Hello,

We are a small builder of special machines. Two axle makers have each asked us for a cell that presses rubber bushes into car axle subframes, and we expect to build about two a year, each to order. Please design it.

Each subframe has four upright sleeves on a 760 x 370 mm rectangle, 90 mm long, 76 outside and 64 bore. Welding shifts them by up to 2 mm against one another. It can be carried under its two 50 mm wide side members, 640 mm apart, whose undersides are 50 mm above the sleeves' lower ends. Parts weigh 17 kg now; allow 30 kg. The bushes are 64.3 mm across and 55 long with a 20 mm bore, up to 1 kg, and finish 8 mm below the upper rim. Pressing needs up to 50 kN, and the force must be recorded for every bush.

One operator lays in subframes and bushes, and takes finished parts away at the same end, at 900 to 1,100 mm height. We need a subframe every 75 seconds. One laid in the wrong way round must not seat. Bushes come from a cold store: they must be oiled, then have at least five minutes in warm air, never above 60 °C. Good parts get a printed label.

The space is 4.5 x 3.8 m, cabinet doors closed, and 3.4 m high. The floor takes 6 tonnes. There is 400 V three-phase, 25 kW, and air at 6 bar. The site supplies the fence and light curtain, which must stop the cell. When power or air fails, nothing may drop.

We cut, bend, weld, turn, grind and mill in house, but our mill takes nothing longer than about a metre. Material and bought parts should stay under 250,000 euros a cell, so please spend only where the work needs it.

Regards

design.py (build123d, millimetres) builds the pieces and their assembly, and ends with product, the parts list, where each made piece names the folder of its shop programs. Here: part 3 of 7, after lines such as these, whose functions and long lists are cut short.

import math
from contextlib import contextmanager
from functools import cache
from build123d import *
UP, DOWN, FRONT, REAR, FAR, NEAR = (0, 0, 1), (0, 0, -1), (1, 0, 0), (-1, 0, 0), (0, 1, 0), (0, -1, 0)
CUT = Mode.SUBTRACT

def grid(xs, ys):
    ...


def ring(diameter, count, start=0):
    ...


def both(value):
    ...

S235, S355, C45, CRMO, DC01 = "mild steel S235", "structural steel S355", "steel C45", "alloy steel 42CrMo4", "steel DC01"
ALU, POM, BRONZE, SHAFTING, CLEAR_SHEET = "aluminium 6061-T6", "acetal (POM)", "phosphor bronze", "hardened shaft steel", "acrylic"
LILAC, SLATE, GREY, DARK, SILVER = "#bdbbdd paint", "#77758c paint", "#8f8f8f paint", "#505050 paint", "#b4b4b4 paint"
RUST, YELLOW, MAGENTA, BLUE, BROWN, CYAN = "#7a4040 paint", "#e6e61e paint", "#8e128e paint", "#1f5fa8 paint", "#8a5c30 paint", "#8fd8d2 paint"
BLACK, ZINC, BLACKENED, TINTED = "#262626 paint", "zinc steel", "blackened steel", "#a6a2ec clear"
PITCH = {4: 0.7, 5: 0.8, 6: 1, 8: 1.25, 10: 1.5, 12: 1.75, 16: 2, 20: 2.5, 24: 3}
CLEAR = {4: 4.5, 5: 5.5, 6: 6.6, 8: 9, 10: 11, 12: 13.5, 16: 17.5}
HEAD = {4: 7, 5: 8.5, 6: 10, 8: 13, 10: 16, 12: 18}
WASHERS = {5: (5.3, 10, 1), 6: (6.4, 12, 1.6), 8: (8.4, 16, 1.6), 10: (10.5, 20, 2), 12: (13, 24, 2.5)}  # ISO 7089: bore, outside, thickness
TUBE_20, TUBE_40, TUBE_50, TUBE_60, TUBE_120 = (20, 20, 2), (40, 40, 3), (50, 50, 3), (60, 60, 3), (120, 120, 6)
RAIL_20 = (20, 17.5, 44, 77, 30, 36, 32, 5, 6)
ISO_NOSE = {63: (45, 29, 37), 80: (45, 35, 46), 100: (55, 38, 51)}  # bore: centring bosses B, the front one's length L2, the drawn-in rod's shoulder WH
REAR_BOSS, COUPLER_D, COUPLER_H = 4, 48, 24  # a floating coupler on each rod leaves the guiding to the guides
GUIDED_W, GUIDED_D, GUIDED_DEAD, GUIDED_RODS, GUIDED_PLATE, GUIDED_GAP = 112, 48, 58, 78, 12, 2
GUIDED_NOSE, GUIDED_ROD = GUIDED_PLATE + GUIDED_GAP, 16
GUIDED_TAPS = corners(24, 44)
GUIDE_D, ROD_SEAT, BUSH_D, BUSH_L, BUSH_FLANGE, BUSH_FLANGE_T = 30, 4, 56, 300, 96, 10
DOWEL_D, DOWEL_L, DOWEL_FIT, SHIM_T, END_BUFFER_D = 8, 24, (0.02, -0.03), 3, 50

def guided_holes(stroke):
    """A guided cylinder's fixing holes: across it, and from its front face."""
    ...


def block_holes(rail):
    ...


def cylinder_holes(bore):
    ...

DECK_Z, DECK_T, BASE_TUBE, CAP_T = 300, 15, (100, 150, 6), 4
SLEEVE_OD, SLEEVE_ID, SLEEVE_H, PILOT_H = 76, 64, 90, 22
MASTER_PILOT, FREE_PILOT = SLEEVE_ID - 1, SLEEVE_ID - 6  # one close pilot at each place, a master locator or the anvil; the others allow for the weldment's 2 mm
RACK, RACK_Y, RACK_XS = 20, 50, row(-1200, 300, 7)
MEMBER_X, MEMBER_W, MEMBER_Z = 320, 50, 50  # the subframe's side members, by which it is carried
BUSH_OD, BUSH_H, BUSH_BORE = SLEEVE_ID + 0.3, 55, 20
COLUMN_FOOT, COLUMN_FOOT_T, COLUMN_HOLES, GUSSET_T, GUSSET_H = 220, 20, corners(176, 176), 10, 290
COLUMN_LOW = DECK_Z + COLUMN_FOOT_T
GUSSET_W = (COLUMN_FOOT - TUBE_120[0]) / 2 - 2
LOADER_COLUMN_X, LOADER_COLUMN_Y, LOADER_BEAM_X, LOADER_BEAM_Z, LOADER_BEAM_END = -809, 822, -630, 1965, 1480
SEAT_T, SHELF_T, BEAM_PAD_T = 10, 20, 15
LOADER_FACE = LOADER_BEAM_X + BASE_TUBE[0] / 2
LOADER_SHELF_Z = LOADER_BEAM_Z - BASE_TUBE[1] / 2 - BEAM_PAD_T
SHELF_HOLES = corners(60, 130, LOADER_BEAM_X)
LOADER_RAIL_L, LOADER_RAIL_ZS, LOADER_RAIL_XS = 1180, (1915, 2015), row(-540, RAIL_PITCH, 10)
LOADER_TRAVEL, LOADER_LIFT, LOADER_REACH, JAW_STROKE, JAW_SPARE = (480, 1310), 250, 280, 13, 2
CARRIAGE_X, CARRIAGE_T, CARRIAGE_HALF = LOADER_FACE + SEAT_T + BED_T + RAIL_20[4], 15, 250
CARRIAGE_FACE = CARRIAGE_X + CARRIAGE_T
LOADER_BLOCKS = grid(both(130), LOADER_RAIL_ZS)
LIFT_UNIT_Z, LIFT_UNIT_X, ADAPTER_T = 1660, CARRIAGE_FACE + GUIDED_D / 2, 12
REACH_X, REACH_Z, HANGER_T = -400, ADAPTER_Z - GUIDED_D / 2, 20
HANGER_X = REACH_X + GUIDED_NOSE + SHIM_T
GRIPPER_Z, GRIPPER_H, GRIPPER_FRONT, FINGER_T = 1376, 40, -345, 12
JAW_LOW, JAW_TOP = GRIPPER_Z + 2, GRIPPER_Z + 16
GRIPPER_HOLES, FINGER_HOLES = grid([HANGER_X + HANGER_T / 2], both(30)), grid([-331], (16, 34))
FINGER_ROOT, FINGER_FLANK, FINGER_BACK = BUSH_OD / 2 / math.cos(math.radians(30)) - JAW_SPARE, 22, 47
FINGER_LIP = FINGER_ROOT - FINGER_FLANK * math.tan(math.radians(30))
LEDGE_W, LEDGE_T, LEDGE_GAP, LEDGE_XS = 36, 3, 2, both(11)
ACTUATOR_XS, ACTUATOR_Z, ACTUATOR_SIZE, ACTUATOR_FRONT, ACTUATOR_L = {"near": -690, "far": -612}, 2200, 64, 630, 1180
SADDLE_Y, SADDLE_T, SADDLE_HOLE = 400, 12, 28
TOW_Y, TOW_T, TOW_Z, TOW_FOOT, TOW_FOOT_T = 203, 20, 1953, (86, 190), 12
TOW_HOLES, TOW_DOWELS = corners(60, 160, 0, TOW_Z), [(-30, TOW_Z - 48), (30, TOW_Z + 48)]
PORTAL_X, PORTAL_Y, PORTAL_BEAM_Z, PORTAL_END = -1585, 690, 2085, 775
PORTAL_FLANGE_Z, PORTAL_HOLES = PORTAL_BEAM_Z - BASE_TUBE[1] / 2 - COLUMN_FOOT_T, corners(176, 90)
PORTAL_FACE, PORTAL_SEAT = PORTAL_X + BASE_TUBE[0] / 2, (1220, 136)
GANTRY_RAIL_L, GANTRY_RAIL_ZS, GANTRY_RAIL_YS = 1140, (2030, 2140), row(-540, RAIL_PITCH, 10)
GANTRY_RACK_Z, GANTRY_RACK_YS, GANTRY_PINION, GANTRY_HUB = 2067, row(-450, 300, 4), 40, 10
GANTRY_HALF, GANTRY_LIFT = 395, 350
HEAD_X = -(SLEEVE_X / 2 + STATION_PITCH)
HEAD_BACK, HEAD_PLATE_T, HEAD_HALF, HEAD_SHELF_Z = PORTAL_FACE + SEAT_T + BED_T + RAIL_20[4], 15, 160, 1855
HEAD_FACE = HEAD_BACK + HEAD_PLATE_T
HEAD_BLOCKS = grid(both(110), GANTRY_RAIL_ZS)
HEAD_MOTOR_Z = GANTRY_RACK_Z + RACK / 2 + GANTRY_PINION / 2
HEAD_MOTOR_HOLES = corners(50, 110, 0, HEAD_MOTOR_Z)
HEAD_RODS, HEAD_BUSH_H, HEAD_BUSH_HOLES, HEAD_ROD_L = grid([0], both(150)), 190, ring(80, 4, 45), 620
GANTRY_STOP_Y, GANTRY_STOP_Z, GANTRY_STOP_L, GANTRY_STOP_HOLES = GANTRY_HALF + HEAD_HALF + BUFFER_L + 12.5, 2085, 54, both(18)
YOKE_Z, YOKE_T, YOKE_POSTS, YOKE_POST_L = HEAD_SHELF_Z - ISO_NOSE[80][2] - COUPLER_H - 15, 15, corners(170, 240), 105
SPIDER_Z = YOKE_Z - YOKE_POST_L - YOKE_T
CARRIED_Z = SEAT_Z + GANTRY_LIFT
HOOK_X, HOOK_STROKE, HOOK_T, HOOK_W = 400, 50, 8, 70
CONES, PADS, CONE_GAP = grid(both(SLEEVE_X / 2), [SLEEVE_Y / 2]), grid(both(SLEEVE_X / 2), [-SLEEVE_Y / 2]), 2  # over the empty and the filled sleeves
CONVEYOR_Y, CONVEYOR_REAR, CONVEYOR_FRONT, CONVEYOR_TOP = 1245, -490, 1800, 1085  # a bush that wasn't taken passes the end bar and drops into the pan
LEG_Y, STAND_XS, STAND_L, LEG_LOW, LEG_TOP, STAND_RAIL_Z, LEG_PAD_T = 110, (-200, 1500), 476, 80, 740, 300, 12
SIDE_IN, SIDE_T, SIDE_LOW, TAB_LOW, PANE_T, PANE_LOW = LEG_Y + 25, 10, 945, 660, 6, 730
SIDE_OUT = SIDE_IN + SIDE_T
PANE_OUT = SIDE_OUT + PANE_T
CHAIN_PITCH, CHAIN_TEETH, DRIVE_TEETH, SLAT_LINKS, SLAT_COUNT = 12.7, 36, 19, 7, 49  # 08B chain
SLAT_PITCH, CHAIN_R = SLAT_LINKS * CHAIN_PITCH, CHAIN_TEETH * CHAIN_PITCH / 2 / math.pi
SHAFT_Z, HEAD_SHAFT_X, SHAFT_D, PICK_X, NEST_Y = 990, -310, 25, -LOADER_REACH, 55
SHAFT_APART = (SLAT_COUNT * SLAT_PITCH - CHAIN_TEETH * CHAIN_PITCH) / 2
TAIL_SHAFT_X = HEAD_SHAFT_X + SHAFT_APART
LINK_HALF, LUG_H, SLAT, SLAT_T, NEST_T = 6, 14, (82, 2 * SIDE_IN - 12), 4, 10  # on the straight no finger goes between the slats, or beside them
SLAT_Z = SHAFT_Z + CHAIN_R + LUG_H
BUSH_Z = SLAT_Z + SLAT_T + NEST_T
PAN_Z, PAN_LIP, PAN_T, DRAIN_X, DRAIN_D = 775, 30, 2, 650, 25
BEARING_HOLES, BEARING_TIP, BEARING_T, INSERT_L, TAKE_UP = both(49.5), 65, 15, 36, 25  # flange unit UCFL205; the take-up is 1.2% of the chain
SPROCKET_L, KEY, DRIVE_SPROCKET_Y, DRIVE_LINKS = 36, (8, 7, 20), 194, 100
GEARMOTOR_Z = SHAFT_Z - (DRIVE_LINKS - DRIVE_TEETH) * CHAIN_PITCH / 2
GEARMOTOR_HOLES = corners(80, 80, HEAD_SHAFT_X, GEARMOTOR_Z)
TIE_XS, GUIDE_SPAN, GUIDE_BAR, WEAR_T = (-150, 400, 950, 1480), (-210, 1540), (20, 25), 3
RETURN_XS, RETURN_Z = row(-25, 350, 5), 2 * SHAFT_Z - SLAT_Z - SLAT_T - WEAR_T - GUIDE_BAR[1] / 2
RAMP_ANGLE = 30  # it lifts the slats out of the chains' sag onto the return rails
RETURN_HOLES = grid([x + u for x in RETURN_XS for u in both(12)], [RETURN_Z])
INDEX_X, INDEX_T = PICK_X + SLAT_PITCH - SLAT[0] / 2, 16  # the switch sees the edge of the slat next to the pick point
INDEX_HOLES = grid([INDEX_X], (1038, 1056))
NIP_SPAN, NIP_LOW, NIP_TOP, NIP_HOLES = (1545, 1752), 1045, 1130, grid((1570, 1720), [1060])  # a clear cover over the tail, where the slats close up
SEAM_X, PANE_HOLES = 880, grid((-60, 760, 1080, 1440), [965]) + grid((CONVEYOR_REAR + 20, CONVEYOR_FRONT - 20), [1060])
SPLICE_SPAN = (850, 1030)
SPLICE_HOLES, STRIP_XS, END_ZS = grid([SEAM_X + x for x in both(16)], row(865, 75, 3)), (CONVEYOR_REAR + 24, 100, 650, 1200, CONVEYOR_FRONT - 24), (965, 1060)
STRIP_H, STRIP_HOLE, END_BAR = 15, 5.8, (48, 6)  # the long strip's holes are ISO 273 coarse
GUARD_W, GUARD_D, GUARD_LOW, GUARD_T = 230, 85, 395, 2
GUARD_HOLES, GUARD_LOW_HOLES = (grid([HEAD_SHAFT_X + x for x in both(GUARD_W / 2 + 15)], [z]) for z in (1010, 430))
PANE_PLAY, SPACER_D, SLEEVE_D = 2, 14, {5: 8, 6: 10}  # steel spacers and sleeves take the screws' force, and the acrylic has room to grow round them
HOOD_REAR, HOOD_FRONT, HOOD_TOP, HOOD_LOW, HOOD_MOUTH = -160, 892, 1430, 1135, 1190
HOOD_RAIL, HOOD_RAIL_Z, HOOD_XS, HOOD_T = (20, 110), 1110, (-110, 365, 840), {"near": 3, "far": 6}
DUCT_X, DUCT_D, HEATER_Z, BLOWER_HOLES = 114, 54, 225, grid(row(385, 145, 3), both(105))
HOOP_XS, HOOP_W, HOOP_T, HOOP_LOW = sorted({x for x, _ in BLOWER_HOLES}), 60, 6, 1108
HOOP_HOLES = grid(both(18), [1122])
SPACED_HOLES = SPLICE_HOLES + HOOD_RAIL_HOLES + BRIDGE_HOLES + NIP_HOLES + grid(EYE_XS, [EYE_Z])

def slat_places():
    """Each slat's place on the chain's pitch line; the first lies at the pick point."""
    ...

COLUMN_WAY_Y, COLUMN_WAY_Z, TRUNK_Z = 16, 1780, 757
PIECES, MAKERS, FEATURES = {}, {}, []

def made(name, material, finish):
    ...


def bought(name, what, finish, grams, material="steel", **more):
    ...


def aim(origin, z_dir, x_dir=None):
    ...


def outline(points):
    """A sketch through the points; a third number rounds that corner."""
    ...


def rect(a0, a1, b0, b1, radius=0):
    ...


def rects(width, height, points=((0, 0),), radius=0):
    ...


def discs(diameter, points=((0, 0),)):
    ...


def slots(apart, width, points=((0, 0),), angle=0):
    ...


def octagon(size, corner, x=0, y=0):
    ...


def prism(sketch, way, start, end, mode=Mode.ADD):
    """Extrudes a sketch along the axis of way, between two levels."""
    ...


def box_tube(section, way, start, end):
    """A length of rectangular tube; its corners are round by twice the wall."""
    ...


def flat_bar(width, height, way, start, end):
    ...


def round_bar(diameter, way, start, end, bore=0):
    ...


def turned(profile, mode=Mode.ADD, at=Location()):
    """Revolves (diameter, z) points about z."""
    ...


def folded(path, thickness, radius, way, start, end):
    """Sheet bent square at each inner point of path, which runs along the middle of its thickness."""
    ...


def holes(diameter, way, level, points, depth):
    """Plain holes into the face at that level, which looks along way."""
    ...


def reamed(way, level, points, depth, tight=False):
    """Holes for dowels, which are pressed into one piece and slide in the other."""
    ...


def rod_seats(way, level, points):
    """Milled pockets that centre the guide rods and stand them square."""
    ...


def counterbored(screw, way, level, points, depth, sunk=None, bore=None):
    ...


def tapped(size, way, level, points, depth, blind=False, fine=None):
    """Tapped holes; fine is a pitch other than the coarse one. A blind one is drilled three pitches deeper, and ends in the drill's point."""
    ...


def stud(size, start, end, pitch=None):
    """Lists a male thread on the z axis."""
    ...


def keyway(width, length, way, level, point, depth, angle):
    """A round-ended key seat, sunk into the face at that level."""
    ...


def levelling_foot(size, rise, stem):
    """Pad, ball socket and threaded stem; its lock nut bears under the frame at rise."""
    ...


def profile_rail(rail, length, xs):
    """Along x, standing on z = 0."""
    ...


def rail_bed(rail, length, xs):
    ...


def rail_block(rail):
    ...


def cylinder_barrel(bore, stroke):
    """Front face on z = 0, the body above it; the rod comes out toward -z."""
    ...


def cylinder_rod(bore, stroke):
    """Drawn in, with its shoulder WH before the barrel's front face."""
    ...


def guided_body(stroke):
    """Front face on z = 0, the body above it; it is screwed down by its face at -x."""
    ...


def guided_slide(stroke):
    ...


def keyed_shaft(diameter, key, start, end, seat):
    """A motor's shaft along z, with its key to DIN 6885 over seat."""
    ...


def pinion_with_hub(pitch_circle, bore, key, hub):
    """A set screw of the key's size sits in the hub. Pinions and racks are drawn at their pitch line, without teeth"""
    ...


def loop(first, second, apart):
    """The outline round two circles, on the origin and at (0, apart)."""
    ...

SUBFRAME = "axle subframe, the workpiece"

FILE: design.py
@bought("Held subframe bracket", SUBFRAME, MAGENTA, 600, prop=True)
@bought("Subframe bracket", SUBFRAME, "#d98fa0 paint", 600, prop=True)
def make_subframe_bracket():
    with BuildPart() as bracket:
        prism(outline([(18, 70), (70, 85), (70, 122), (18, 135)]), FRONT, *both(45))
        prism(rect(26, 71, 60, 140), FRONT, *both(36), CUT)
        holes(14, FRONT, 45, [(52, 103)], 90)
    return bracket.part


@bought("Axle bush", "rubber-metal bush 64.3 x 55, the workpiece", "#263f78 paint", 450, prop=True)
def make_axle_bush():
    with BuildPart() as bush:
        turned([(BUSH_BORE, 0), (BUSH_OD - 3, 0), (BUSH_OD, 3), (BUSH_OD, BUSH_H - 6), (BUSH_OD - 8, BUSH_H - 6), (BUSH_OD - 14, BUSH_H - 11), (34, BUSH_H), (BUSH_BORE, BUSH_H)])
    return bush.part


# ---- Columns and loader beam


@made("Column foot", S235, LILAC)
def make_column_foot():
    with BuildPart() as foot:
        prism(rects(COLUMN_FOOT, COLUMN_FOOT, radius=10), UP, 0, COLUMN_FOOT_T)
        holes(CLEAR[12], UP, COLUMN_FOOT_T, COLUMN_HOLES, COLUMN_FOOT_T)
        prism(rects(100, 100, radius=10), UP, 0, COLUMN_FOOT_T, CUT)
    return foot.part


def gusset(width, height):
    with BuildPart() as plate:
        prism(outline([(0, 0), (width, 0), (width, 15), (12, height), (0, height)]), FAR, *both(GUSSET_T / 2))
    return plate.part


@made("Foot gusset", S235, LILAC)
def make_foot_gusset():
    return gusset(GUSSET_W, GUSSET_H)


@made("Head gusset", S235, LILAC)
def make_head_gusset():
    return gusset(GUSSET_W, 135)


@made("Shelf gusset", S235, LILAC)
def make_shelf_gusset():
    return gusset(150, 170)


@made("Loader column", S235, LILAC)
def make_loader_column():
    with BuildPart() as column:
        box_tube(TUBE_120, UP, COLUMN_LOW, LOADER_SHELF_Z - SHELF_T)
        holes(25, REAR, -TUBE_120[0] / 2, grid(both(COLUMN_WAY_Y), [COLUMN_WAY_Z]), TUBE_120[2])
    return column.part


@made("Loader shelf", S235, LILAC)
def make_loader_shelf():
    with BuildPart() as shelf:
        prism(rect(LOADER_COLUMN_X - 70, LOADER_FACE, *both(85), 8), UP, -SHELF_T, 0)
        holes(CLEAR[10], UP, 0, SHELF_HOLES, SHELF_T)
    return shelf.part


@made("Loader beam", S235, LILAC)
def make_loader_beam():
    with BuildPart() as beam:
        box_tube(BASE_TUBE, FAR, *both(LOADER_BEAM_END - CAP_T))
    return beam.part


@made("Loader beam pad", S235, LILAC)
def make_loader_beam_pad():
    with BuildPart() as pad:
        prism(rects(BASE_TUBE[0], 170, [(LOADER_BEAM_X, 0)], 5), UP, 0, BEAM_PAD_T)
        tapped(10, UP, BEAM_PAD_T, SHELF_HOLES, BEAM_PAD_T)
    return pad.part


@made("Loader rail seat", S235, LILAC)
def make_loader_rail_seat():
    with BuildPart() as seat:
        prism(rects(LOADER_RAIL_L - 10, 24), FRONT, 0, SEAT_T)
        tapped(5, FRONT, SEAT_T, grid(LOADER_RAIL_XS, [0]), SEAT_T)
    return seat.part


@made("Saddle web", S235, LILAC)
def make_saddle_web():
    low, top = LOADER_BEAM_Z + BASE_TUBE[1] / 2, ACTUATOR_Z - ACTUATOR_SIZE / 2 - SADDLE_T
    with BuildPart() as web:
        prism(outline([(LOADER_BEAM_X - 38, low), (LOADER_BEAM_X + 38, low), (LOADER_BEAM_X + 38, top), (-715, top), (-715, top - 30)]), FAR, *both(SADDLE_T / 2))
    return web.part


@made("Saddle top", S235, LILAC)
def make_saddle_top():
    with BuildPart() as top:
        prism(rect(-725, LOADER_FACE, *both(45), 5), UP, -SADDLE_T, 0)
        holes(CLEAR[8], UP, 0, grid(ACTUATOR_XS.values(), both(SADDLE_HOLE)), SADDLE_T)
    return top.part


# ---- Loaders


@bought("Loader rail", "profile rail guide 20 x 1180 with two blocks", "#3c3c40 paint", 2600)
def make_loader_rail():
    return profile_rail(RAIL_20, LOADER_RAIL_L, LOADER_RAIL_XS)


@bought("Loader rail bed", "steel-filled epoxy bedding resin, 1170 x 20 x 2", GREY, 85, "epoxy resin")
def make_loader_rail_bed():
    return rail_bed(RAIL_20, LOADER_RAIL_L, LOADER_RAIL_XS)


@bought("Gantry block", "profile rail guide 20 x 1140 with two blocks", "#3c3c40 paint", 300)
@bought("Loader block", "profile rail guide 20 x 1180 with two blocks", "#3c3c40 paint", 300)
def make_block_20():
    return rail_block(RAIL_20)


LOADER_ACTUATOR = "electric cylinder, ball screw 20 x 20, stroke 830, servo 400 V 600 W with brake and absolute encoder, end buffers and limit switches"
ACTUATOR_NOSE = LOADER_TRAVEL[0] + TOW_Y - TOW_T / 2 - COUPLER_H - ACTUATOR_FRONT
ACTUATOR_ROOM = 50 + 40 + LOADER_TRAVEL[1] - LOADER_TRAVEL[0]


@bought("Traverse barrel", LOADER_ACTUATOR, "#9a9a98 paint", 9500, "aluminium")
def make_traverse_barrel():
    with BuildPart() as barrel:
        prism(octagon(ACTUATOR_SIZE, 8), UP, 0, ACTUATOR_L)
        for z, length in ((0, 50), (ACTUATOR_ROOM, 70), (ACTUATOR_L - 45, 45)):
            prism(rects(ACTUATOR_SIZE + 6, ACTUATOR_SIZE + 6, radius=6), UP, z, z + length)
        prism(rects(6, 6, grid([-ACTUATOR_SIZE / 2], both(12))), UP, 50, ACTUATOR_ROOM, CUT)
        prism(discs(40), UP, 50, ACTUATOR_ROOM, CUT)
        holes(25.1, DOWN, 0, [(0, 0)], 50)
        prism(rect(ACTUATOR_SIZE / 2, ACTUATOR_SIZE, *both(ACTUATOR_SIZE)), UP, 0, ACTUATOR_L, CUT)
        tapped(8, FRONT, ACTUATOR_SIZE / 2, [(0, ACTUATOR_FRONT + y + v) for y in both(SADDLE_Y) for v in both(SADDLE_HOLE)], 10)  # steel slot nuts
    return barrel.part


@bought("Traverse rod", LOADER_ACTUATOR, "chrome", 2100)
def make_traverse_rod():
    with BuildPart() as rod:
        turned([(0, -ACTUATOR_NOSE), (25, -ACTUATOR_NOSE), (25, ACTUATOR_ROOM - 40), (39.9, ACTUATOR_ROOM - 40), (39.9, ACTUATOR_ROOM), (0, ACTUATOR_ROOM)])
        tapped(12, DOWN, -ACTUATOR_NOSE, [(0, 0)], 24)
    return rod.part


def loader_block_holes():
    return [(y + u, z + v) for y, z in LOADER_BLOCKS for u, v in block_holes(RAIL_20)]


def lift_unit_holes():
    return [(y, LIFT_UNIT_Z + z) for y, z in guided_holes(LOADER_LIFT)]


def reach_unit_holes():
    return [(REACH_X - x, y) for y, x in guided_holes(LOADER_REACH)]

@made("Far loader carriage", ALU, DARK)
@made("Near loader carriage", ALU, MAGENTA)
def make_loader_carriage():
    half = [(CARRIAGE_HALF, 2050, 8), (CARRIAGE_HALF, 1850, 8), (62, 1850, 20), (62, LIFT_UNIT_Z, 8)]
    with BuildPart() as plate:
        prism(outline(half + [(-y, z, r) for y, z, r in half[::-1]]), FRONT, 0, CARRIAGE_T)
        prism(rects(56, 44, grid((-205, -105, 105, 205), [LOADER_BEAM_Z]), 8), FRONT, 0, CARRIAGE_T, CUT)
        holes(CLEAR[5], FRONT, CARRIAGE_T, loader_block_holes(), CARRIAGE_T)
        tapped(6, FRONT, CARRIAGE_T, lift_unit_holes(), CARRIAGE_T)
        for y in both(TOW_Y):
            tapped(8, FRONT, CARRIAGE_T, [(y + v, z) for v, z in TOW_HOLES], CARRIAGE_T)
            reamed(FRONT, CARRIAGE_T, [(y + v, z) for v, z in TOW_DOWELS], CARRIAGE_T, tight=True)
    return plate.part


@made("Tow foot", S355, BROWN)
def make_tow_foot():
    """It is screwed to its carriage after welding, and then reamed and dowelled with it; its dowel holes are made beforehand here"""
    with BuildPart() as foot:
        prism(rects(*TOW_FOOT, [(0, TOW_Z)], 6), FRONT, 0, TOW_FOOT_T)
        holes(CLEAR[8], FRONT, TOW_FOOT_T, TOW_HOLES, TOW_FOOT_T)
        reamed(FRONT, TOW_FOOT_T, TOW_DOWELS, TOW_FOOT_T)
    return foot.part


@made("Tow arm", S355, BROWN)
def make_tow_arm():
    x, z, low, tip = CARRIAGE_FACE + TOW_FOOT_T, ACTUATOR_Z, TOW_Z - TOW_FOOT[1] / 2 + 10, ACTUATOR_XS["near"] - 24
    with BuildPart() as arm:
        prism(outline([(x, low), (x + 20, low), (x + 45, 2000), (x + 45, 2140, 30), (x - 55, z + 24, 20), (tip, z + 24, 10), (tip, z - 24, 10), (x - 62, z - 24, 15), (x, 2120, 15)]),
              FAR, *both(TOW_T / 2))
        holes(CLEAR[12], FAR, TOW_T / 2, grid(ACTUATOR_XS.values(), [z]), TOW_T)
    return arm.part


LIFT_UNIT = "guided pneumatic cylinder 32 x 250, with end lock, check valves and reed switches"
REACH_UNIT = "guided pneumatic cylinder 32 x 280, with reed switches"


@bought("Far loader lift barrel", LIFT_UNIT, "#4a4858 paint", 3600, "aluminium")
@bought("Near loader lift barrel", LIFT_UNIT, MAGENTA, 3600, "aluminium")
def make_loader_lift_barrel():
    return guided_body(LOADER_LIFT)


@bought("Far loader lift rod", LIFT_UNIT, "steel", 2300)
@bought("Near loader lift rod", LIFT_UNIT, "steel", 2300)
def make_loader_lift_rod():
    return guided_slide(LOADER_LIFT)


@bought("Far loader reach barrel", REACH_UNIT, GREY, 3900, "aluminium")
@bought("Near loader reach barrel", REACH_UNIT, MAGENTA, 3900, "aluminium")
def make_loader_reach_barrel():
    return guided_body(LOADER_REACH)


@bought("Far loader reach rod", REACH_UNIT, "steel", 2500)
@bought("Near loader reach rod", REACH_UNIT, "steel", 2500)
def make_loader_reach_rod():
    return guided_slide(LOADER_REACH)


@made("Far loader adapter", ALU, DARK)
@made("Near loader adapter", ALU, MAGENTA)
def make_loader_adapter():
    with BuildPart() as plate:
        prism(rect(REACH_X - LOADER_REACH - GUIDED_DEAD, REACH_X, *both(GUIDED_W / 2), 5), UP, 0, ADAPTER_T)
        counterbored(6, DOWN, 0, [(LIFT_UNIT_X + x, y) for x, y in GUIDED_TAPS], ADAPTER_T)
        tapped(6, UP, ADAPTER_T, reach_unit_holes(), ADAPTER_T)
    return plate.part


@made("Hanger shim", S235, "steel")
def make_hanger_shim():
    with BuildPart() as shim:  # ground to bring the gripped bush under the tool's pin
        prism(rects(70, 44, [(0, REACH_Z)], 3), FRONT, HANGER_X - SHIM_T, HANGER_X)
        holes(CLEAR[6], FRONT, HANGER_X, [(y, REACH_Z + z) for z, y in GUIDED_TAPS], SHIM_T)
    return shim.part


@made("Far gripper hanger", ALU, LILAC)
@made("Near gripper hanger", ALU, MAGENTA)
def make_gripper_hanger():
    low = GRIPPER_Z + GRIPPER_H
    with BuildPart() as hanger:
        prism(rect(*both(45), low, REACH_Z + 22), FRONT, HANGER_X, HANGER_X + HANGER_T)
        prism(slots(70, 40, [(0, low + 90)], 90), FRONT, HANGER_X, HANGER_X + HANGER_T, CUT)
        counterbored(6, FRONT, HANGER_X + HANGER_T, [(y, REACH_Z + z) for z, y in GUIDED_TAPS], HANGER_T, sunk=9)
        tapped(6, DOWN, low, GRIPPER_HOLES, 14, blind=True)
    return hanger.part


GRIPPER = "parallel gripper, pneumatic cylinder with rack and pinion, 13 a jaw, with a spring that keeps 80 N of grip without air, a check valve and reed switches"


@bought("Gripper body", GRIPPER, BLACK, 680, "aluminium")
def make_gripper_body():
    with BuildPart() as body:
        prism(rect(REACH_X, GRIPPER_FRONT, *both(45 + JAW_STROKE), 3), UP, GRIPPER_Z, GRIPPER_Z + GRIPPER_H)
        prism(rect(GRIPPER_FRONT - 14, GRIPPER_FRONT - 4, *both(42 + JAW_STROKE)), UP, GRIPPER_Z + 4, JAW_TOP + 8, CUT)
        prism(rect(GRIPPER_FRONT - 4, GRIPPER_FRONT, *both(42 + JAW_STROKE)), UP, GRIPPER_Z + 7, JAW_TOP, CUT)
        counterbored(6, DOWN, GRIPPER_Z, GRIPPER_HOLES, GRIPPER_H, sunk=7)
    return body.part


def gripper_jaw(hand):
    with BuildPart() as jaw:
        prism(rect(GRIPPER_FRONT - 13.95, GRIPPER_FRONT - 4.05, 0, hand * 42), UP, GRIPPER_Z + 4.05, JAW_TOP + 7.95)
        prism(rect(GRIPPER_FRONT - 4.05, GRIPPER_FRONT + 25, hand * 8, hand * 42), UP, GRIPPER_Z + 7.05, JAW_TOP - 0.05)
        prism(rect(GRIPPER_FRONT + 1, GRIPPER_FRONT + 25, hand * 8, hand * 42), UP, JAW_LOW, JAW_TOP)
        holes(CLEAR[5], UP, JAW_TOP, [(x, hand * y) for x, y in FINGER_HOLES], JAW_TOP - JAW_LOW)
    return jaw.part


@bought("Gripper left jaw", GRIPPER, BLACKENED, 120)
def make_gripper_left_jaw():
    return gripper_jaw(1)


@bought("Gripper right jaw", GRIPPER, BLACKENED, 120)
def make_gripper_right_jaw():
    return gripper_jaw(-1)


@made("Gripper finger", S355, BLACKENED)
def make_gripper_finger():
    """It hangs under its jaw, so that the gripper stays above the subframe; its V meets the bush before the jaws meet."""
    root, flank, lip = FINGER_ROOT, FINGER_FLANK, FINGER_LIP
    with BuildPart() as finger:
        prism(outline([(GRIPPER_FRONT + 3, 8), (GRIPPER_FRONT + 25, 8), (PICK_X - 34, lip), (PICK_X - flank, lip), (PICK_X, root), (PICK_X + flank, lip), (PICK_X + 27, lip),
                       (PICK_X + 27, FINGER_BACK, 6), (GRIPPER_FRONT + 3, FINGER_BACK, 3)]), UP, *both(FINGER_T / 2))
        tapped(5, UP, FINGER_T / 2, FINGER_HOLES, FINGER_T)
        tapped(5, FAR, FINGER_BACK, [(PICK_X + x, 0) for x in LEDGE_XS], 10, blind=True)
    return finger.part


@made("Finger ledge", S235, BLACKENED)
def make_finger_ledge():
    """It reaches under the oiled bush, and backs it while the tool's pin pushes its ball into the bore"""
    y, z = FINGER_BACK + LEDGE_T / 2, BUSH_Z + LOADER_LIFT - LEDGE_GAP - LEDGE_T / 2
    with BuildPart() as ledge:
        folded([(y, JAW_LOW), (y, z), (FINGER_LIP, z)], LEDGE_T, 4, FRONT, *both(LEDGE_W / 2))
        holes(CLEAR[5], FAR, FINGER_BACK + LEDGE_T, grid(LEDGE_XS, [JAW_LOW - FINGER_T / 2]), LEDGE_T)
    return ledge.part


# ---- Portal


@made("Portal column", S235, LILAC)
def make_portal_column():
    with BuildPart() as column:
        box_tube(TUBE_120, UP, COLUMN_LOW, PORTAL_FLANGE_Z - COLUMN_FOOT_T)
        holes(25, REAR, -TUBE_120[0] / 2, grid(both(COLUMN_WAY_Y), [COLUMN_WAY_Z]), TUBE_120[2])
    return column.part


@made("Column cap", S235, LILAC)
def make_column_cap():
    with BuildPart() as cap:
        prism(rects(COLUMN_FOOT, COLUMN_FOOT, radius=10), UP, -COLUMN_FOOT_T, 0)
        tapped(12, UP, 0, PORTAL_HOLES, COLUMN_FOOT_T)
    return cap.part


@made("Portal flange", S235, LILAC)
def make_portal_flange():
    with BuildPart() as flange:
        prism(rects(COLUMN_FOOT, COLUMN_FOOT - 30, radius=10), UP, 0, COLUMN_FOOT_T)
        holes(CLEAR[12], UP, COLUMN_FOOT_T, PORTAL_HOLES, COLUMN_FOOT_T)
    return flange.part


@made("Portal beam", S235, LILAC)
def make_portal_beam():
    with BuildPart() as beam:
        box_tube(BASE_TUBE, FAR, *both(PORTAL_END - CAP_T))
    return beam.part


@made("Portal rail seat", S235, SLATE)
def make_portal_rail_seat():
    with BuildPart() as seat:
        prism(rects(*PORTAL_SEAT, [(0, PORTAL_BEAM_Z)]), FRONT, 0, SEAT_T)
        tapped(5, FRONT, SEAT_T, grid(GANTRY_RAIL_YS, GANTRY_RAIL_ZS), SEAT_T)
        tapped(6, FRONT, SEAT_T, grid(GANTRY_RACK_YS, [GANTRY_RACK_Z]) + grid(both(GANTRY_STOP_Y), [GANTRY_STOP_Z + z for z in GANTRY_STOP_HOLES]), SEAT_T)
    return seat.part


@bought("Gantry rail", "profile rail guide 20 x 1140 with two blocks", "#3c3c40 paint", 2500)
def make_gantry_rail():
    return profile_rail(RAIL_20, GANTRY_RAIL_L, GANTRY_RAIL_YS)


@bought("Gantry rail bed", "steel-filled epoxy bedding resin, 1130 x 20 x 2", GREY, 80, "epoxy resin")
def make_gantry_rail_bed():
    return rail_bed(RAIL_20, GANTRY_RAIL_L, GANTRY_RAIL_YS)


@bought("Gantry rack", "rack and pinion set, module 2, 20 teeth, hardened", "steel", 3000)
def make_gantry_rack():
    with BuildPart() as rack:
        prism(rect(0, RACK, *both(RACK / 2)), FAR, *both(GANTRY_RACK_YS[-1] + 30))
        counterbored(6, FRONT, RACK, grid(GANTRY_RACK_YS, [0]), RACK, sunk=8)
    return rack.part


@bought("Gantry pinion", "rack and pinion set, module 2, 20 teeth, hardened", "steel", 160)
def make_gantry_pinion():
    return pinion_with_hub(GANTRY_PINION, 16, 5, GANTRY_HUB)


@made("Gantry stop", S235, BLACKENED)
def make_gantry_stop():
    with BuildPart() as stop:
        flat_bar(GANTRY_STOP_L, 25, UP, *both(30))
        counterbored(6, FRONT, GANTRY_STOP_L / 2, grid([0], GANTRY_STOP_HOLES), GANTRY_STOP_L, sunk=8)
        tapped(10, FAR, 12.5, [((GANTRY_STOP_L - END_BUFFER_D) / 2, 0)], 25)
    return stop.part


# ---- Gantry head


def head_block_holes():
    return [(y + u, z + v) for y, z in HEAD_BLOCKS for u, v in block_holes(RAIL_20)]


def head_bush_holes():
    return [(x + u, y + v) for x, y in HEAD_RODS for u, v in HEAD_BUSH_HOLES]


@made("Head plate", S235, GREY)
def make_head_plate():
    with BuildPart() as plate:
        prism(rect(*both(HEAD_HALF), HEAD_SHELF_Z - SHELF_T, 2172, 8), FRONT, 0, HEAD_PLATE_T)
        prism(rects(200, 90, [(0, 1925)], 20), FRONT, 0, HEAD_PLATE_T, CUT)
        holes(50.5, FRONT, HEAD_PLATE_T, [(0, HEAD_MOTOR_Z)], HEAD_PLATE_T)
        holes(CLEAR[5], FRONT, HEAD_PLATE_T, head_block_holes(), HEAD_PLATE_T)
        tapped(8, FRONT, HEAD_PLATE_T, HEAD_MOTOR_HOLES, HEAD_PLATE_T)
    return plate.part


@made("Head shelf", S235, GREY)
def make_head_shelf():
    back = HEAD_FACE - HEAD_X
    with BuildPart() as shelf:
        prism(outline([(back, -HEAD_HALF), (-60, -215, 20), (65, -215, 40), (65, 215, 40), (-60, 215, 20), (back, HEAD_HALF)]), UP, -SHELF_T, 0)
        holes(GUIDE_D + 4, UP, 0, HEAD_RODS, SHELF_T)
        holes(ISO_NOSE[80][0] + 0.5, UP, 0, [(0, 0)], SHELF_T)
        holes(CLEAR[10], UP, 0, cylinder_holes(80), SHELF_T)
        tapped(8, UP, 0, head_bush_holes(), SHELF_T)
    return shelf.part


@made("Head shelf gusset", S235, GREY)
def make_head_shelf_gusset():
    return gusset(112, 140)


GANTRY_SERVO = "servo angle gearmotor 400 V 750 W, 10:1, with brake and absolute encoder"


@bought("Gantry motor", GANTRY_SERVO, BLACK, 6200)
def make_gantry_motor():
    with BuildPart() as motor:
        prism(discs(50), UP, -8, 0)
        prism(rects(72, 132, radius=6), UP, 0, 12)
        prism(rects(76, 80, radius=6), UP, 12, 96)
        prism(discs(66, [(0, 54)]), FRONT, 38, 95)
        prism(octagon(80, 10, 0, 54), FRONT, 95, 255)
        prism(discs(62, [(0, 54)]), FRONT, 255, 295)
        turned([(0, -8), (16.1, -8), (16.1, 15), (44.1, 15), (44.1, 50), (0, 50)], CUT)
        holes(CLEAR[8], UP, 12, [(y, z - HEAD_MOTOR_Z) for y, z in HEAD_MOTOR_HOLES], 12)
    return motor.part


@bought("Gantry motor shaft", GANTRY_SERVO, "steel", 500)
def make_gantry_motor_shaft():
    tip = PORTAL_FACE + SEAT_T + 2 - HEAD_FACE
    with BuildPart() as shaft:
        keyed_shaft(16, 5, tip, 15.05, (tip, tip + RACK))
        prism(discs(44), UP, 15.05, 49.95)
    return shaft.part


GANTRY_CYLINDER = "pneumatic cylinder ISO 15552, 80 x 350, female rod end, with end lock, check valves and reed switches"


@bought("Gantry lift barrel", GANTRY_CYLINDER, "#7c7c7a paint", 5400, "aluminium")
def make_gantry_lift_barrel():
    return cylinder_barrel(80, GANTRY_LIFT)


@bought("Gantry lift rod", GANTRY_CYLINDER, "chrome", 2400)
def make_gantry_lift_rod():
    return cylinder_rod(80, GANTRY_LIFT)


@bought("Head bush", "flanged guide unit 30 x 190 with two linear ball bushes and wipers", "#1f7f9c paint", 1900)
def make_head_bush():
    with BuildPart() as bush:
        turned([(GUIDE_D + 0.04, 0), (100, 0), (100, 12), (58, 12), (58, HEAD_BUSH_H - 35), (66, HEAD_BUSH_H - 35), (66, HEAD_BUSH_H), (GUIDE_D + 0.04, HEAD_BUSH_H)])
        holes(CLEAR[8], UP, 12, HEAD_BUSH_HOLES, 12)
    return bush.part


@made("Head guide rod", SHAFTING, "steel")
def make_head_guide_rod():
    with BuildPart() as rod:
        round_bar(GUIDE_D, UP, 0, HEAD_ROD_L)
        tapped(12, DOWN, 0, [(0, 0)], 24, blind=True)
        tapped(12, UP, HEAD_ROD_L, [(0, 0)], 24, blind=True)
    return rod.part


@made("Rod collar", S235, MAGENTA)
def make_rod_collar():
    with BuildPart() as collar:
        prism(discs(66), UP, 0, YOKE_T)
        holes(CLEAR[12], UP, YOKE_T, [(0, 0)], YOKE_T)
    return collar.part


@made("Gripper yoke", ALU, MAGENTA)
def make_gripper_yoke():
    with BuildPart() as yoke:
        prism(rects(230, 370, radius=20), UP, 0, YOKE_T)
        prism(rects(120, 60, grid([0], both(75)), 15), UP, 0, YOKE_T, CUT)
        holes(CLEAR[12], UP, YOKE_T, HEAD_RODS + [(0, 0)], YOKE_T)
        holes(CLEAR[10], UP, YOKE_T, YOKE_POSTS, YOKE_T)
        rod_seats(UP, YOKE_T, HEAD_RODS)
    return yoke.part


@made("Yoke post", ALU, MAGENTA)
def make_yoke_post():
    with BuildPart() as post:
        round_bar(35, UP, 0, YOKE_POST_L)
        tapped(10, DOWN, 0, [(0, 0)], 24, blind=True)
        tapped(10, UP, YOKE_POST_L, [(0, 0)], 24, blind=True)
    return post.part


def hook_unit_holes():
    return [(HOOK_X - x, y) for y, x in guided_holes(HOOK_STROKE)]


@made("Gripper spider", ALU, MAGENTA)
def make_gripper_spider():
    quarter = [(HOOK_X + 10, 215, 25), (310, 215, 25), (250, 175, 30)]
    half = quarter + [(-x, y, r) for x, y, r in quarter[::-1]]
    with BuildPart() as spider:
        prism(outline(half + [(x, -y, r) for x, y, r in half[::-1]]), UP, 0, YOKE_T)
        prism(rects(130, 220, grid((-185, 0, 185), [0]), 25), UP, 0, YOKE_T, CUT)
        holes(CLEAR[10], UP, YOKE_T, YOKE_POSTS + CONES + PADS, YOKE_T)
        tapped(6, UP, YOKE_T, [(end * x, y) for end in both(1) for x, y in hook_unit_holes()], YOKE_T)
    return spider.part


def gripper_post(tip):
    length = SPIDER_Z - CARRIED_Z - SLEEVE_H - CONE_GAP
    with BuildPart() as post:
        turned([*tip, (70, 0), (70, 14), (45, 30), (45, length), (0, length)])
        tapped(10, UP, length, [(0, 0)], 24, blind=True)
    return post.part


@made("Gripper cone", ALU, MAGENTA)
def make_gripper_cone():
    return gripper_post([(0, -20), (44, -20), (FREE_PILOT, -6), (FREE_PILOT, 0)])


@made("Gripper pad", ALU, MAGENTA)
def make_gripper_pad():
    return gripper_post([(0, 0)])


HOOK_UNIT = "guided pneumatic cylinder 32 x 50, with check valve and reed switches"


@bought("Hook barrel", HOOK_UNIT, MAGENTA, 1300, "aluminium")
def make_hook_barrel():
    return guided_body(HOOK_STROKE)


@bought("Hook rod", HOOK_UNIT, "steel", 1000)
def make_hook_rod():
    return guided_slide(HOOK_STROKE)


@made("Gripper hook", S235, MAGENTA)
def make_gripper_hook():
    x, z = HOOK_X + GUIDED_NOSE + HOOK_T / 2, CARRIED_Z + MEMBER_Z - HOOK_T / 2
    with BuildPart() as hook:
        folded([(x, SPIDER_Z - 2), (x, z), (MEMBER_X - 18, z)], HOOK_T, 10, FAR, *both(HOOK_W / 2))
        holes(CLEAR[6], FRONT, x + HOOK_T / 2, [(y, SPIDER_Z - GUIDED_D / 2 + v) for v, y in GUIDED_TAPS], HOOK_T)
    return hook.part


# ---- Conveyor frame


@made("Conveyor leg", S235, LILAC)
def make_conveyor_leg():
    with BuildPart() as leg:
        box_tube(TUBE_50, UP, LEG_LOW, LEG_TOP)
    return leg.part


@made("Printer leg pad", S235, GREY)
@made("Leg pad", S235, LILAC)
def make_leg_pad():
    with BuildPart() as pad:
        prism(rects(48, 48, radius=5), UP, -LEG_PAD_T, 0)
        tapped(16, UP, 0, [(0, 0)], LEG_PAD_T)
    return pad.part


@bought("Leg foot", "levelling foot M16, pad 80 with anchor holes, with lock nut", "#6a6a70 paint", 600)
def make_leg_foot():
    return levelling_foot(16, LEG_LOW - LEG_PAD_T, 40)


@made("Stand long rail", S235, LILAC)
def make_stand_long_rail():
    with BuildPart() as rail:
        box_tube(TUBE_50, FRONT, *both((STAND_L - TUBE_50[0]) / 2))
    return rail.part


@made("Printer short rail", S235, GREY)
@made("Stand cross rail", S235, LILAC)
def make_stand_cross_rail():
    with BuildPart() as rail:
        box_tube(TUBE_50, FAR, *both(LEG_Y - TUBE_50[0] / 2))
    return rail.part


@made("Conveyor side", S235, SLATE)
def make_conveyor_side():
    tabs = sorted([(x + u, TAB_LOW) for x in STAND_XS for u in both(STAND_L / 2)] + [(x, RETURN_Z - 18) for x in RETURN_XS] + [(SEAM_X, SPLICE_SPAN[0])])
    lower = [p for x, low in tabs for p in ((x - 25, SIDE_LOW), (x - 25, low), (x + 25, low), (x + 25, SIDE_LOW))]
    with BuildPart() as side:
        prism(outline([(CONVEYOR_REAR, SIDE_LOW), *lower, (CONVEYOR_FRONT, SIDE_LOW), (CONVEYOR_FRONT, CONVEYOR_TOP), (CONVEYOR_REAR, CONVEYOR_TOP)]), FAR, *both(SIDE_T / 2))
        for x, play in ((HEAD_SHAFT_X, 0), (TAIL_SHAFT_X, TAKE_UP)):  # the shafts drop in from above
            prism(rect(x - 13.5, x + 13.5 + play, SHAFT_Z - 15, CONVEYOR_TOP + 20, 10), FAR, *both(SIDE_T / 2), CUT)
        holes(CLEAR[12], FAR, SIDE_T / 2, [(HEAD_SHAFT_X + x, SHAFT_Z) for x in BEARING_HOLES], SIDE_T)
        prism(slots(TAKE_UP, CLEAR[12], [(TAIL_SHAFT_X + TAKE_UP / 2 + x, SHAFT_Z) for x in BEARING_HOLES]), FAR, *both(SIDE_T / 2), CUT)
        holes(CLEAR[6], FAR, SIDE_T / 2, RETURN_HOLES, SIDE_T)
        tapped(6, FAR, SIDE_T / 2, PANE_HOLES + SPACED_HOLES + GUARD_HOLES + INDEX_HOLES, SIDE_T)
        tapped(5, UP, CONVEYOR_TOP, grid(STRIP_XS, [0]), 12, blind=True)
        tapped(5, REAR, CONVEYOR_REAR, grid([0], END_ZS), 12, blind=True)
        tapped(5, FRONT, CONVEYOR_FRONT, grid([0], END_ZS), 12, blind=True)
    return side.part


@made("Conveyor tie", S235, SLATE)
def make_conveyor_tie():
    with BuildPart() as tie:
        flat_bar(20, 40, FAR, *both(SIDE_IN))
    return tie.part


@made("Chain guide", S235, SLATE)
def make_chain_guide():
    with BuildPart() as guide:
        flat_bar(*GUIDE_BAR, FRONT, *GUIDE_SPAN)
    return guide.part


@made("Return rail", S235, SLATE)
def make_return_rail():
    """Carries the slats' ends on their way back."""
    (start, end), (low, top) = GUIDE_SPAN, both(GUIDE_BAR[1] / 2)
    toe = start - GUIDE_BAR[1] / math.tan(math.radians(RAMP_ANGLE))
    with BuildPart() as rail:
        flat_bar(*GUIDE_BAR, FRONT, toe, end)
        prism(outline([(toe, low), (start, top), (toe, top)]), FAR, *both(GUIDE_BAR[0] / 2), CUT)
        tapped(6, FAR, GUIDE_BAR[0] / 2, [(x, 0) for x, _ in RETURN_HOLES], GUIDE_BAR[0])
    return rail.part


@bought("Wear strip", "cast nylon wear strip 20 x 3 x 1750, one end bevelled, its back prepared for bonding", "#e8e8e0 plastic", 120, "PA6")
def make_wear_strip():
    (start, end), low, bevel = GUIDE_SPAN, GUIDE_BAR[1] / 2, WEAR_T / math.tan(math.radians(RAMP_ANGLE))
    with BuildPart() as strip:
        prism(outline([(start, low), (end, low), (end, low + WEAR_T), (start + bevel, low + WEAR_T)]), FAR, *both(GUIDE_BAR[0] / 2))
    return strip.part


@bought("Index switch", "inductive switch 24 V, block type, range 4, repeats to 0.1 mm, M8 plug", BLACK, 60, "PA6")
def make_index_switch():
    with BuildPart() as switch:  # its slots set where the slats stop
        prism(rect(INDEX_X - 15, INDEX_X + 15, INDEX_HOLES[0][1] - 10, SLAT_Z - 2, 2), FAR, *both(INDEX_T / 2))
        prism(slots(8, CLEAR[6], INDEX_HOLES), FAR, *both(INDEX_T / 2), CUT)
    return switch.part


@made("Drip pan", DC01, LILAC)
def make_drip_pan():
    """Catches oil and stray bushes, and keeps hands off the return run."""
    y, z = SIDE_IN - PAN_T / 2, PAN_Z + PAN_T / 2
    with BuildPart() as pan:
        folded([(-y, PAN_Z + PAN_LIP), (-y, z), (y, z), (y, PAN_Z + PAN_LIP)], PAN_T, 3, FRONT, CONVEYOR_REAR + 1, CONVEYOR_FRONT - 1)
        holes(DRAIN_D, DOWN, PAN_Z, [(DRAIN_X, 0)], PAN_T)
    return pan.part


@made("Pan end", DC01, LILAC)
def make_pan_end():
    y, low, top = SIDE_IN - PAN_T, PAN_Z + PAN_T, PAN_Z + PAN_LIP
    with BuildPart() as end:
        prism(outline([(-y, low, 3), (y, low, 3), (y, top), (-y, top)]), FRONT, *both(PAN_T / 2))
    return end.part


@bought("Drain plug", "push-in plug for a 25 hole", "black rubber", 5, "rubber NBR")
def make_drain_plug():
    with BuildPart() as plug:
        turned([(0, -5), (DRAIN_D - 1, -5), (DRAIN_D + 0.5, -4), (DRAIN_D + 0.5, 0), (DRAIN_D + 7, 0), (DRAIN_D + 7, 3), (0, 3)])
    return plug.part


@made("Jack block", S235, SLATE)
def make_jack_block():
    with BuildPart() as block:
        flat_bar(20, 30, UP, *both(15))
        tapped(10, REAR, -10, [(-6, 0)], 20)
    return block.part


@made("Gearmotor plate", S235, LILAC)
def make_gearmotor_plate():
    with BuildPart() as plate:
        prism(outline([(STAND_XS[0] - STAND_L / 2 - 25, STAND_RAIL_Z - 15), (HEAD_SHAFT_X + 145, STAND_RAIL_Z - 15), (HEAD_SHAFT_X + 145, PANE_LOW - 5),
                       (HEAD_SHAFT_X - 95, PANE_LOW - 5), (HEAD_SHAFT_X - 95, TAB_LOW - 10), (STAND_XS[0] - STAND_L / 2 - 25, TAB_LOW - 10)]), FAR, *both(SIDE_T / 2))
        holes(62, FAR, SIDE_T / 2, [(HEAD_SHAFT_X, GEARMOTOR_Z)], SIDE_T)
        prism(slots(12, CLEAR[8], GEARMOTOR_HOLES, 90), FAR, *both(SIDE_T / 2), CUT)
        tapped(6, FAR, SIDE_T / 2, GUARD_LOW_HOLES, SIDE_T)
    return plate.part


# ---- Conveyor drive


def conveyor_shaft(beyond, seats):
    """Along z, from outside one bearing to beyond the other."""
    with BuildPart() as shaft:
        round_bar(SHAFT_D, UP, -SIDE_OUT - INSERT_L - 1, beyond)
        for z in seats:
            keyway(KEY[0], KEY[2], FRONT, SHAFT_D / 2, (0, z), 4, 90)
    return shaft.part


@made("Head shaft", C45, "steel")
def make_head_shaft():
    return conveyor_shaft(DRIVE_SPROCKET_Y + 32, (*both(NEST_Y + 8), DRIVE_SPROCKET_Y + 8))


@made("Tail shaft", C45, "steel")
def make_tail_shaft():
    return conveyor_shaft(SIDE_OUT + INSERT_L + 1, both(NEST_Y + 8))


@bought("Shaft key", "parallel key DIN 6885 A 8 x 7 x 20", "steel", 8)
def make_shaft_key():
    with BuildPart() as key:
        prism(slots(KEY[2] - KEY[0], KEY[0], angle=90), FRONT, SHAFT_D / 2 - 4, SHAFT_D / 2 - 4 + KEY[1])
    return key.part


def sprocket(teeth):
    """Teeth about z = 0, between two shoulders that carry the chain's links; the hub is toward +z."""
    radius = teeth * CHAIN_PITCH / 2 / math.pi
    with BuildPart() as wheel:
        prism(discs(2 * radius + 9), UP, *both(3.5))
        prism(discs(9, ring(2 * radius + 1, teeth)), UP, *both(3.5), CUT)
        prism(discs(2 * (radius - LINK_HALF)), UP, *both(8))
        prism(discs(50), UP, 8, SPROCKET_L - 8)
        prism(discs(SHAFT_D + 0.02), UP, -8, SPROCKET_L, CUT)
        prism(rect(0, SHAFT_D / 2 + 3.3, *both(KEY[0] / 2)), UP, -8, SPROCKET_L, CUT)
        tapped(8, REAR, -25, [(0, 19)], 13.2)
    return wheel.part


@bought("Chain sprocket", "sprocket 08B, 36 teeth, bore 25 with keyway", BLACKENED, 1700)
def make_chain_sprocket():
    return sprocket(CHAIN_TEETH)


@bought("Drive sprocket", "sprocket 08B, 19 teeth, bore 25 with keyway", "steel", 550)
def make_drive_sprocket():
    return sprocket(DRIVE_TEETH)


def chain_band(radius, apart):
    """A roller chain as a plain band along y, with a groove for the teeth"""
    prism(loop(*[2 * (radius + LINK_HALF + 1)] * 2, apart), UP, *both(8))
    prism(loop(*[2 * (radius - LINK_HALF)] * 2, apart), UP, *both(8), CUT)
    prism(loop(*[2 * (radius + LINK_HALF - 1)] * 2, apart), UP, *both(3.9), CUT)


@bought("Drive chain", "roller chain 08B-1, 100 links", BLACKENED, 900)
def make_drive_chain():
    with BuildPart() as chain:
        chain_band(DRIVE_TEETH * CHAIN_PITCH / 2 / math.pi, SHAFT_Z - GEARMOTOR_Z)
    return chain.part


CHAIN_PLACE = aim((HEAD_SHAFT_X, 0, SHAFT_Z), FAR, UP)


@bought("Slat chain", "roller chain 08B-1 with a tapped lug at every seventh link", BLACKENED, 4600)
def make_slat_chain():
    lugs = [CHAIN_PLACE.inverse() * at for at in slat_places()]
    with BuildPart() as chain:
        chain_band(CHAIN_R, SHAFT_APART)
        with Locations(*[at * Pos(0, 0, LINK_HALF - 0.5) for at in lugs]):
            Box(18, 15, LUG_H - LINK_HALF + 0.5, align=(Align.CENTER, Align.CENTER, Align.MIN))
        with Locations(*[at * Pos(0, 0, LUG_H) for at in lugs]):
            Cylinder(4, 8.5, align=(Align.CENTER, Align.CENTER, Align.MAX), mode=CUT)
    FEATURES.extend({"kind": "tapped", "d": 8, "pitch": PITCH[8], "at": tuple((at * Pos(0, 0, LUG_H)).position), "along": tuple(-Plane(at).z_dir), "depth": 8.5} for at in lugs)
    return chain.part


@made("Slat", S235, "#c9c8e4 paint")
def make_slat():
    with BuildPart() as slat:
        prism(rects(*SLAT, radius=6), UP, 0, SLAT_T)
        holes(8.5, UP, SLAT_T, grid([0], both(NEST_Y)), SLAT_T)
    return slat.part


@made("Nest", "free-cutting steel 11SMnPb30", BLACKENED)
def make_nest():
    tip, pin = -SLAT_T - 8, BUSH_BORE - 0.6
    with BuildPart() as nest:  # its stud also holds the slat to the chain
        turned([(0, tip), (6.4, tip), (8, tip + 0.8), (8, -2.5), (6.2, -2.5), (6.2, 0), (40, 0), (40, NEST_T), (pin, NEST_T), (pin, NEST_T + 18), (12, NEST_T + 26), (0, NEST_T + 26)])
        stud(8, tip, -2.5)
        holes(5, FRONT, pin / 2, [(0, NEST_T + 9)], pin)  # for the tommy bar
    return nest.part


FLANGE_UNIT = "flange bearing unit UCFL205, greased"


@bought("Bearing housing", FLANGE_UNIT, BLACK, 480, "cast iron")
def make_bearing_housing():
    with BuildPart() as housing:
        for angle in both(90):
            prism(Rot(0, 0, angle) * loop(68, 2 * (BEARING_TIP - BEARING_HOLES[1]), BEARING_HOLES[1]), UP, 0, BEARING_T)
        prism(discs(62), UP, BEARING_T, 27)
        turned([(0, 0), (40, 0), (40, 8), (46, 8), (46, 22), (40, 22), (40, 27), (0, 27)], CUT)
        holes(16, DOWN, 0, grid(BEARING_HOLES, [0]), BEARING_T)
    return housing.part


@bought("Bearing insert", FLANGE_UNIT, "steel", 160)
def make_bearing_insert():
    with BuildPart() as insert:
        turned([(SHAFT_D, 1), (34, 1), (34, 8.05), (45.9, 8.05), (45.9, 21.95), (37, 21.95), (37, INSERT_L), (SHAFT_D, INSERT_L)])
        tapped(6, REAR, -18.5, [(0, INSERT_L - 4.5)], 6.5)
    return insert.part


WORM_DRIVE = "worm geared motor 400 V 0.4 kW, 100:1, self-holding, with torque limiter"

@bought("Conveyor gearmotor", WORM_DRIVE, "#6d7078 paint", 11000, "aluminium")
def make_conveyor_gearmotor():
    with BuildPart() as motor:
        prism(rects(104, 104, radius=10), UP, -14, 0)
        prism(rects(120, 130, radius=14), UP, -135, -14)
        prism(discs(90, [(0, -85)]), FRONT, 60, 85)
        prism(discs(130, [(0, -85)]), FRONT, 85, 300)
        prism(rect(130, 220, -40, 40, 6), UP, -180, -140)  # terminal box
        turned([(0, 0), (25.1, 0), (25.1, -30), (80.1, -30), (80.1, -70), (0, -70)], CUT)
        tapped(8, UP, 0, [(x - HEAD_SHAFT_X, z - GEARMOTOR_Z) for x, z in GEARMOTOR_HOLES], 14)
    return motor.part


@bought("Conveyor gearmotor shaft", WORM_DRIVE, "steel", 1500)
def make_conveyor_gearmotor_shaft():
    seat = DRIVE_SPROCKET_Y - SIDE_IN
    with BuildPart() as shaft:
        keyed_shaft(SHAFT_D, KEY[0], -30.05, seat + 30, (seat - 4, seat + 16))
        prism(discs(80), UP, -69.95, -30.05)
    return shaft.part


@made("Chain guard", DC01, YELLOW)
def make_chain_guard():
    x, back, front = GUARD_W / 2 - GUARD_T / 2, GUARD_T / 2, GUARD_D - GUARD_T / 2
    with BuildPart() as guard:
        folded([(-x - 28, back), (-x, back), (-x, front), (x, front), (x, back), (x + 28, back)], GUARD_T, 2, UP, GUARD_LOW, CONVEYOR_TOP - GUARD_T)
        holes(CLEAR[6], FAR, GUARD_T, [(u - HEAD_SHAFT_X, z) for u, z in GUARD_HOLES + GUARD_LOW_HOLES], GUARD_T)
    return guard.part


@bought("Guard spacer", "spacer 6.6 x 14 x 6", ZINC, 6)
def make_guard_spacer():
    with BuildPart() as spacer:
        round_bar(SPACER_D, UP, 0, PANE_T, bore=CLEAR[6])
    return spacer.part


def pane_sleeve(size):
    bore, _, flange = WASHERS[size]
    with BuildPart() as sleeve:
        turned([(bore, -PANE_T), (SLEEVE_D[size], -PANE_T), (SLEEVE_D[size], 0), (SLEEVE_D[size] + 6, 0), (SLEEVE_D[size] + 6, flange), (bore, flange)])
    return sleeve.part


@bought("Pane sleeve M5", "flanged compression limiter for M5, 8 x 6", ZINC, 2)
def make_small_pane_sleeve():
    return pane_sleeve(5)


@bought("Pane sleeve M6", "flanged compression limiter for M6, 10 x 6", ZINC, 4)
def make_pane_sleeve():
    return pane_sleeve(6)


@made("Chain guard end", DC01, YELLOW)
def make_chain_guard_end():
    with BuildPart() as end:
        prism(rect(*both(GUARD_W / 2), 0, GUARD_D, 4), UP, 0, GUARD_T)
    return end.part


# ---- Conveyor covers, hood and bridge


def side_pane(start, end, shaft_x, before=0, after=0):
    """A clear cover, open round the bearing; before is the room left for the jack screw, and after that for the take-up."""
    with BuildPart() as pane:
        prism(rect(start, end, PANE_LOW, CONVEYOR_TOP + STRIP_H), FAR, *both(PANE_T / 2))
        prism(rect(shaft_x - 85 - before, shaft_x + 85 + after, SHAFT_Z - 42, SHAFT_Z + 42, 12), FAR, *both(PANE_T / 2), CUT)
        for inside, points in ((SLEEVE_D[6], PANE_HOLES), (HEAD[6], RETURN_HOLES), (SPACER_D, SPACED_HOLES + GUARD_HOLES)):
            holes(inside + PANE_PLAY, FAR, PANE_T / 2, [(x, z) for x, z in points if start < x < end], PANE_T)
    return pane.part


@made("Rear side pane", CLEAR_SHEET, TINTED)
def make_rear_side_pane():
    return side_pane(CONVEYOR_REAR, SEAM_X - 1, HEAD_SHAFT_X)


@made("Front side pane", CLEAR_SHEET, TINTED)
def make_front_side_pane():
    return side_pane(SEAM_X + 1, CONVEYOR_FRONT, TAIL_SHAFT_X, 80, TAKE_UP - 10)


@made("End pane", CLEAR_SHEET, TINTED)
def make_end_pane():
    with BuildPart() as pane:
        prism(rect(*both(PANE_OUT), PANE_LOW, CONVEYOR_TOP + STRIP_H), FRONT, *both(PANE_T / 2))
        holes(SLEEVE_D[5] + PANE_PLAY, FRONT, PANE_T / 2, grid(both(SIDE_IN + SIDE_T / 2), END_ZS), PANE_T)
    return pane.part


@made("Nip cover", CLEAR_SHEET, "clear")
def make_nip_cover():
    y, z = PANE_OUT + PANE_T / 2, NIP_TOP + PANE_T / 2
    with BuildPart() as cover:
        folded([(-y, NIP_LOW), (-y, z), (y, z), (y, NIP_LOW)], PANE_T, 1.5 * PANE_T, FRONT, *NIP_SPAN)
        for way in (NEAR, FAR):
            holes(SLEEVE_D[6] + PANE_PLAY, way, sum(way) * (PANE_OUT + PANE_T), NIP_HOLES, PANE_T)
    return cover.part


def nip_end(below):
    """An end of the nip cover; below is one half of its lower edge, from the middle outward."""
    half = [*below, (PANE_OUT, CONVEYOR_TOP + STRIP_H + 1), (PANE_OUT, NIP_TOP, 1.5 * PANE_T)]
    with BuildPart() as end:
        prism(outline(half + [(-p[0], *p[1:]) for p in half[::-1]]), FRONT, *both(PANE_T / 2))
    return end.part


@made("Nip cover comb", CLEAR_SHEET, "clear")
def make_nip_cover_comb():
    """It stands 5 over the slats, and lets only the empty nests out."""
    low, flange, tip = SLAT_Z + SLAT_T + 5, BUSH_Z + 3, BUSH_Z + 29
    notch = [(23, low), (23, flange), (12.5, flange), (12.5, tip, 4)]
    edge = [(NEST_Y - p[0], *p[1:]) for p in notch] + [(NEST_Y + p[0], *p[1:]) for p in notch[::-1]]
    return nip_end(edge + [(SIDE_IN - 2, low), (SIDE_IN - 2, CONVEYOR_TOP + STRIP_H + 1)])


@made("Nip cover end", CLEAR_SHEET, "clear")
def make_nip_cover_end():
    return nip_end([])


@made("Splice plate", S235, LILAC)
def make_splice_plate():
    with BuildPart() as plate:
        prism(rect(SEAM_X - 30, SEAM_X + 30, *SPLICE_SPAN, 12), FAR, *both(SLAT_T / 2))
        holes(CLEAR[6], FAR, SLAT_T / 2, SPLICE_HOLES, SLAT_T)
    return plate.part


@made("Guide strip", S235, YELLOW)
def make_guide_strip():
    with BuildPart() as strip:
        flat_bar(SIDE_T, STRIP_H, FRONT, CONVEYOR_REAR, CONVEYOR_FRONT)
        holes(STRIP_HOLE, UP, STRIP_H / 2, grid(STRIP_XS, [0]), STRIP_H)
    return strip.part


@made("End bar", S235, YELLOW)
def make_end_bar():
    with BuildPart() as bar:
        prism(rects(END_BAR[0], 2 * PANE_OUT, radius=3), UP, 0, END_BAR[1])
        holes(CLEAR[5], UP, END_BAR[1], grid([0], both(SIDE_IN + SIDE_T / 2)), END_BAR[1])
    return bar.part


def hoop_holes():
    return [(x + u, z) for x in HOOP_XS for u, z in HOOP_HOLES]


@made("Blower hoop", S235, SILVER)
def make_blower_hoop():
    """Three of them carry the far blower, so that the clear hood bears no load."""
    y, top = PANE_OUT - HOOP_T / 2, HOOD_TOP - HOOD_T["far"]
    with BuildPart() as hoop:
        folded([(-y, HOOP_LOW), (-y, top - HOOP_T / 2), (y, top - HOOP_T / 2), (y, HOOP_LOW)], HOOP_T, 8, FRONT, *both(HOOP_W / 2))
        holes(CLEAR[6], UP, top, [(0, v) for x, v in BLOWER_HOLES if x == HOOP_XS[0]], HOOP_T)
        for way in (NEAR, FAR):
            tapped(6, way, sum(way) * PANE_OUT, HOOP_HOLES, HOOP_T)
    return hoop.part
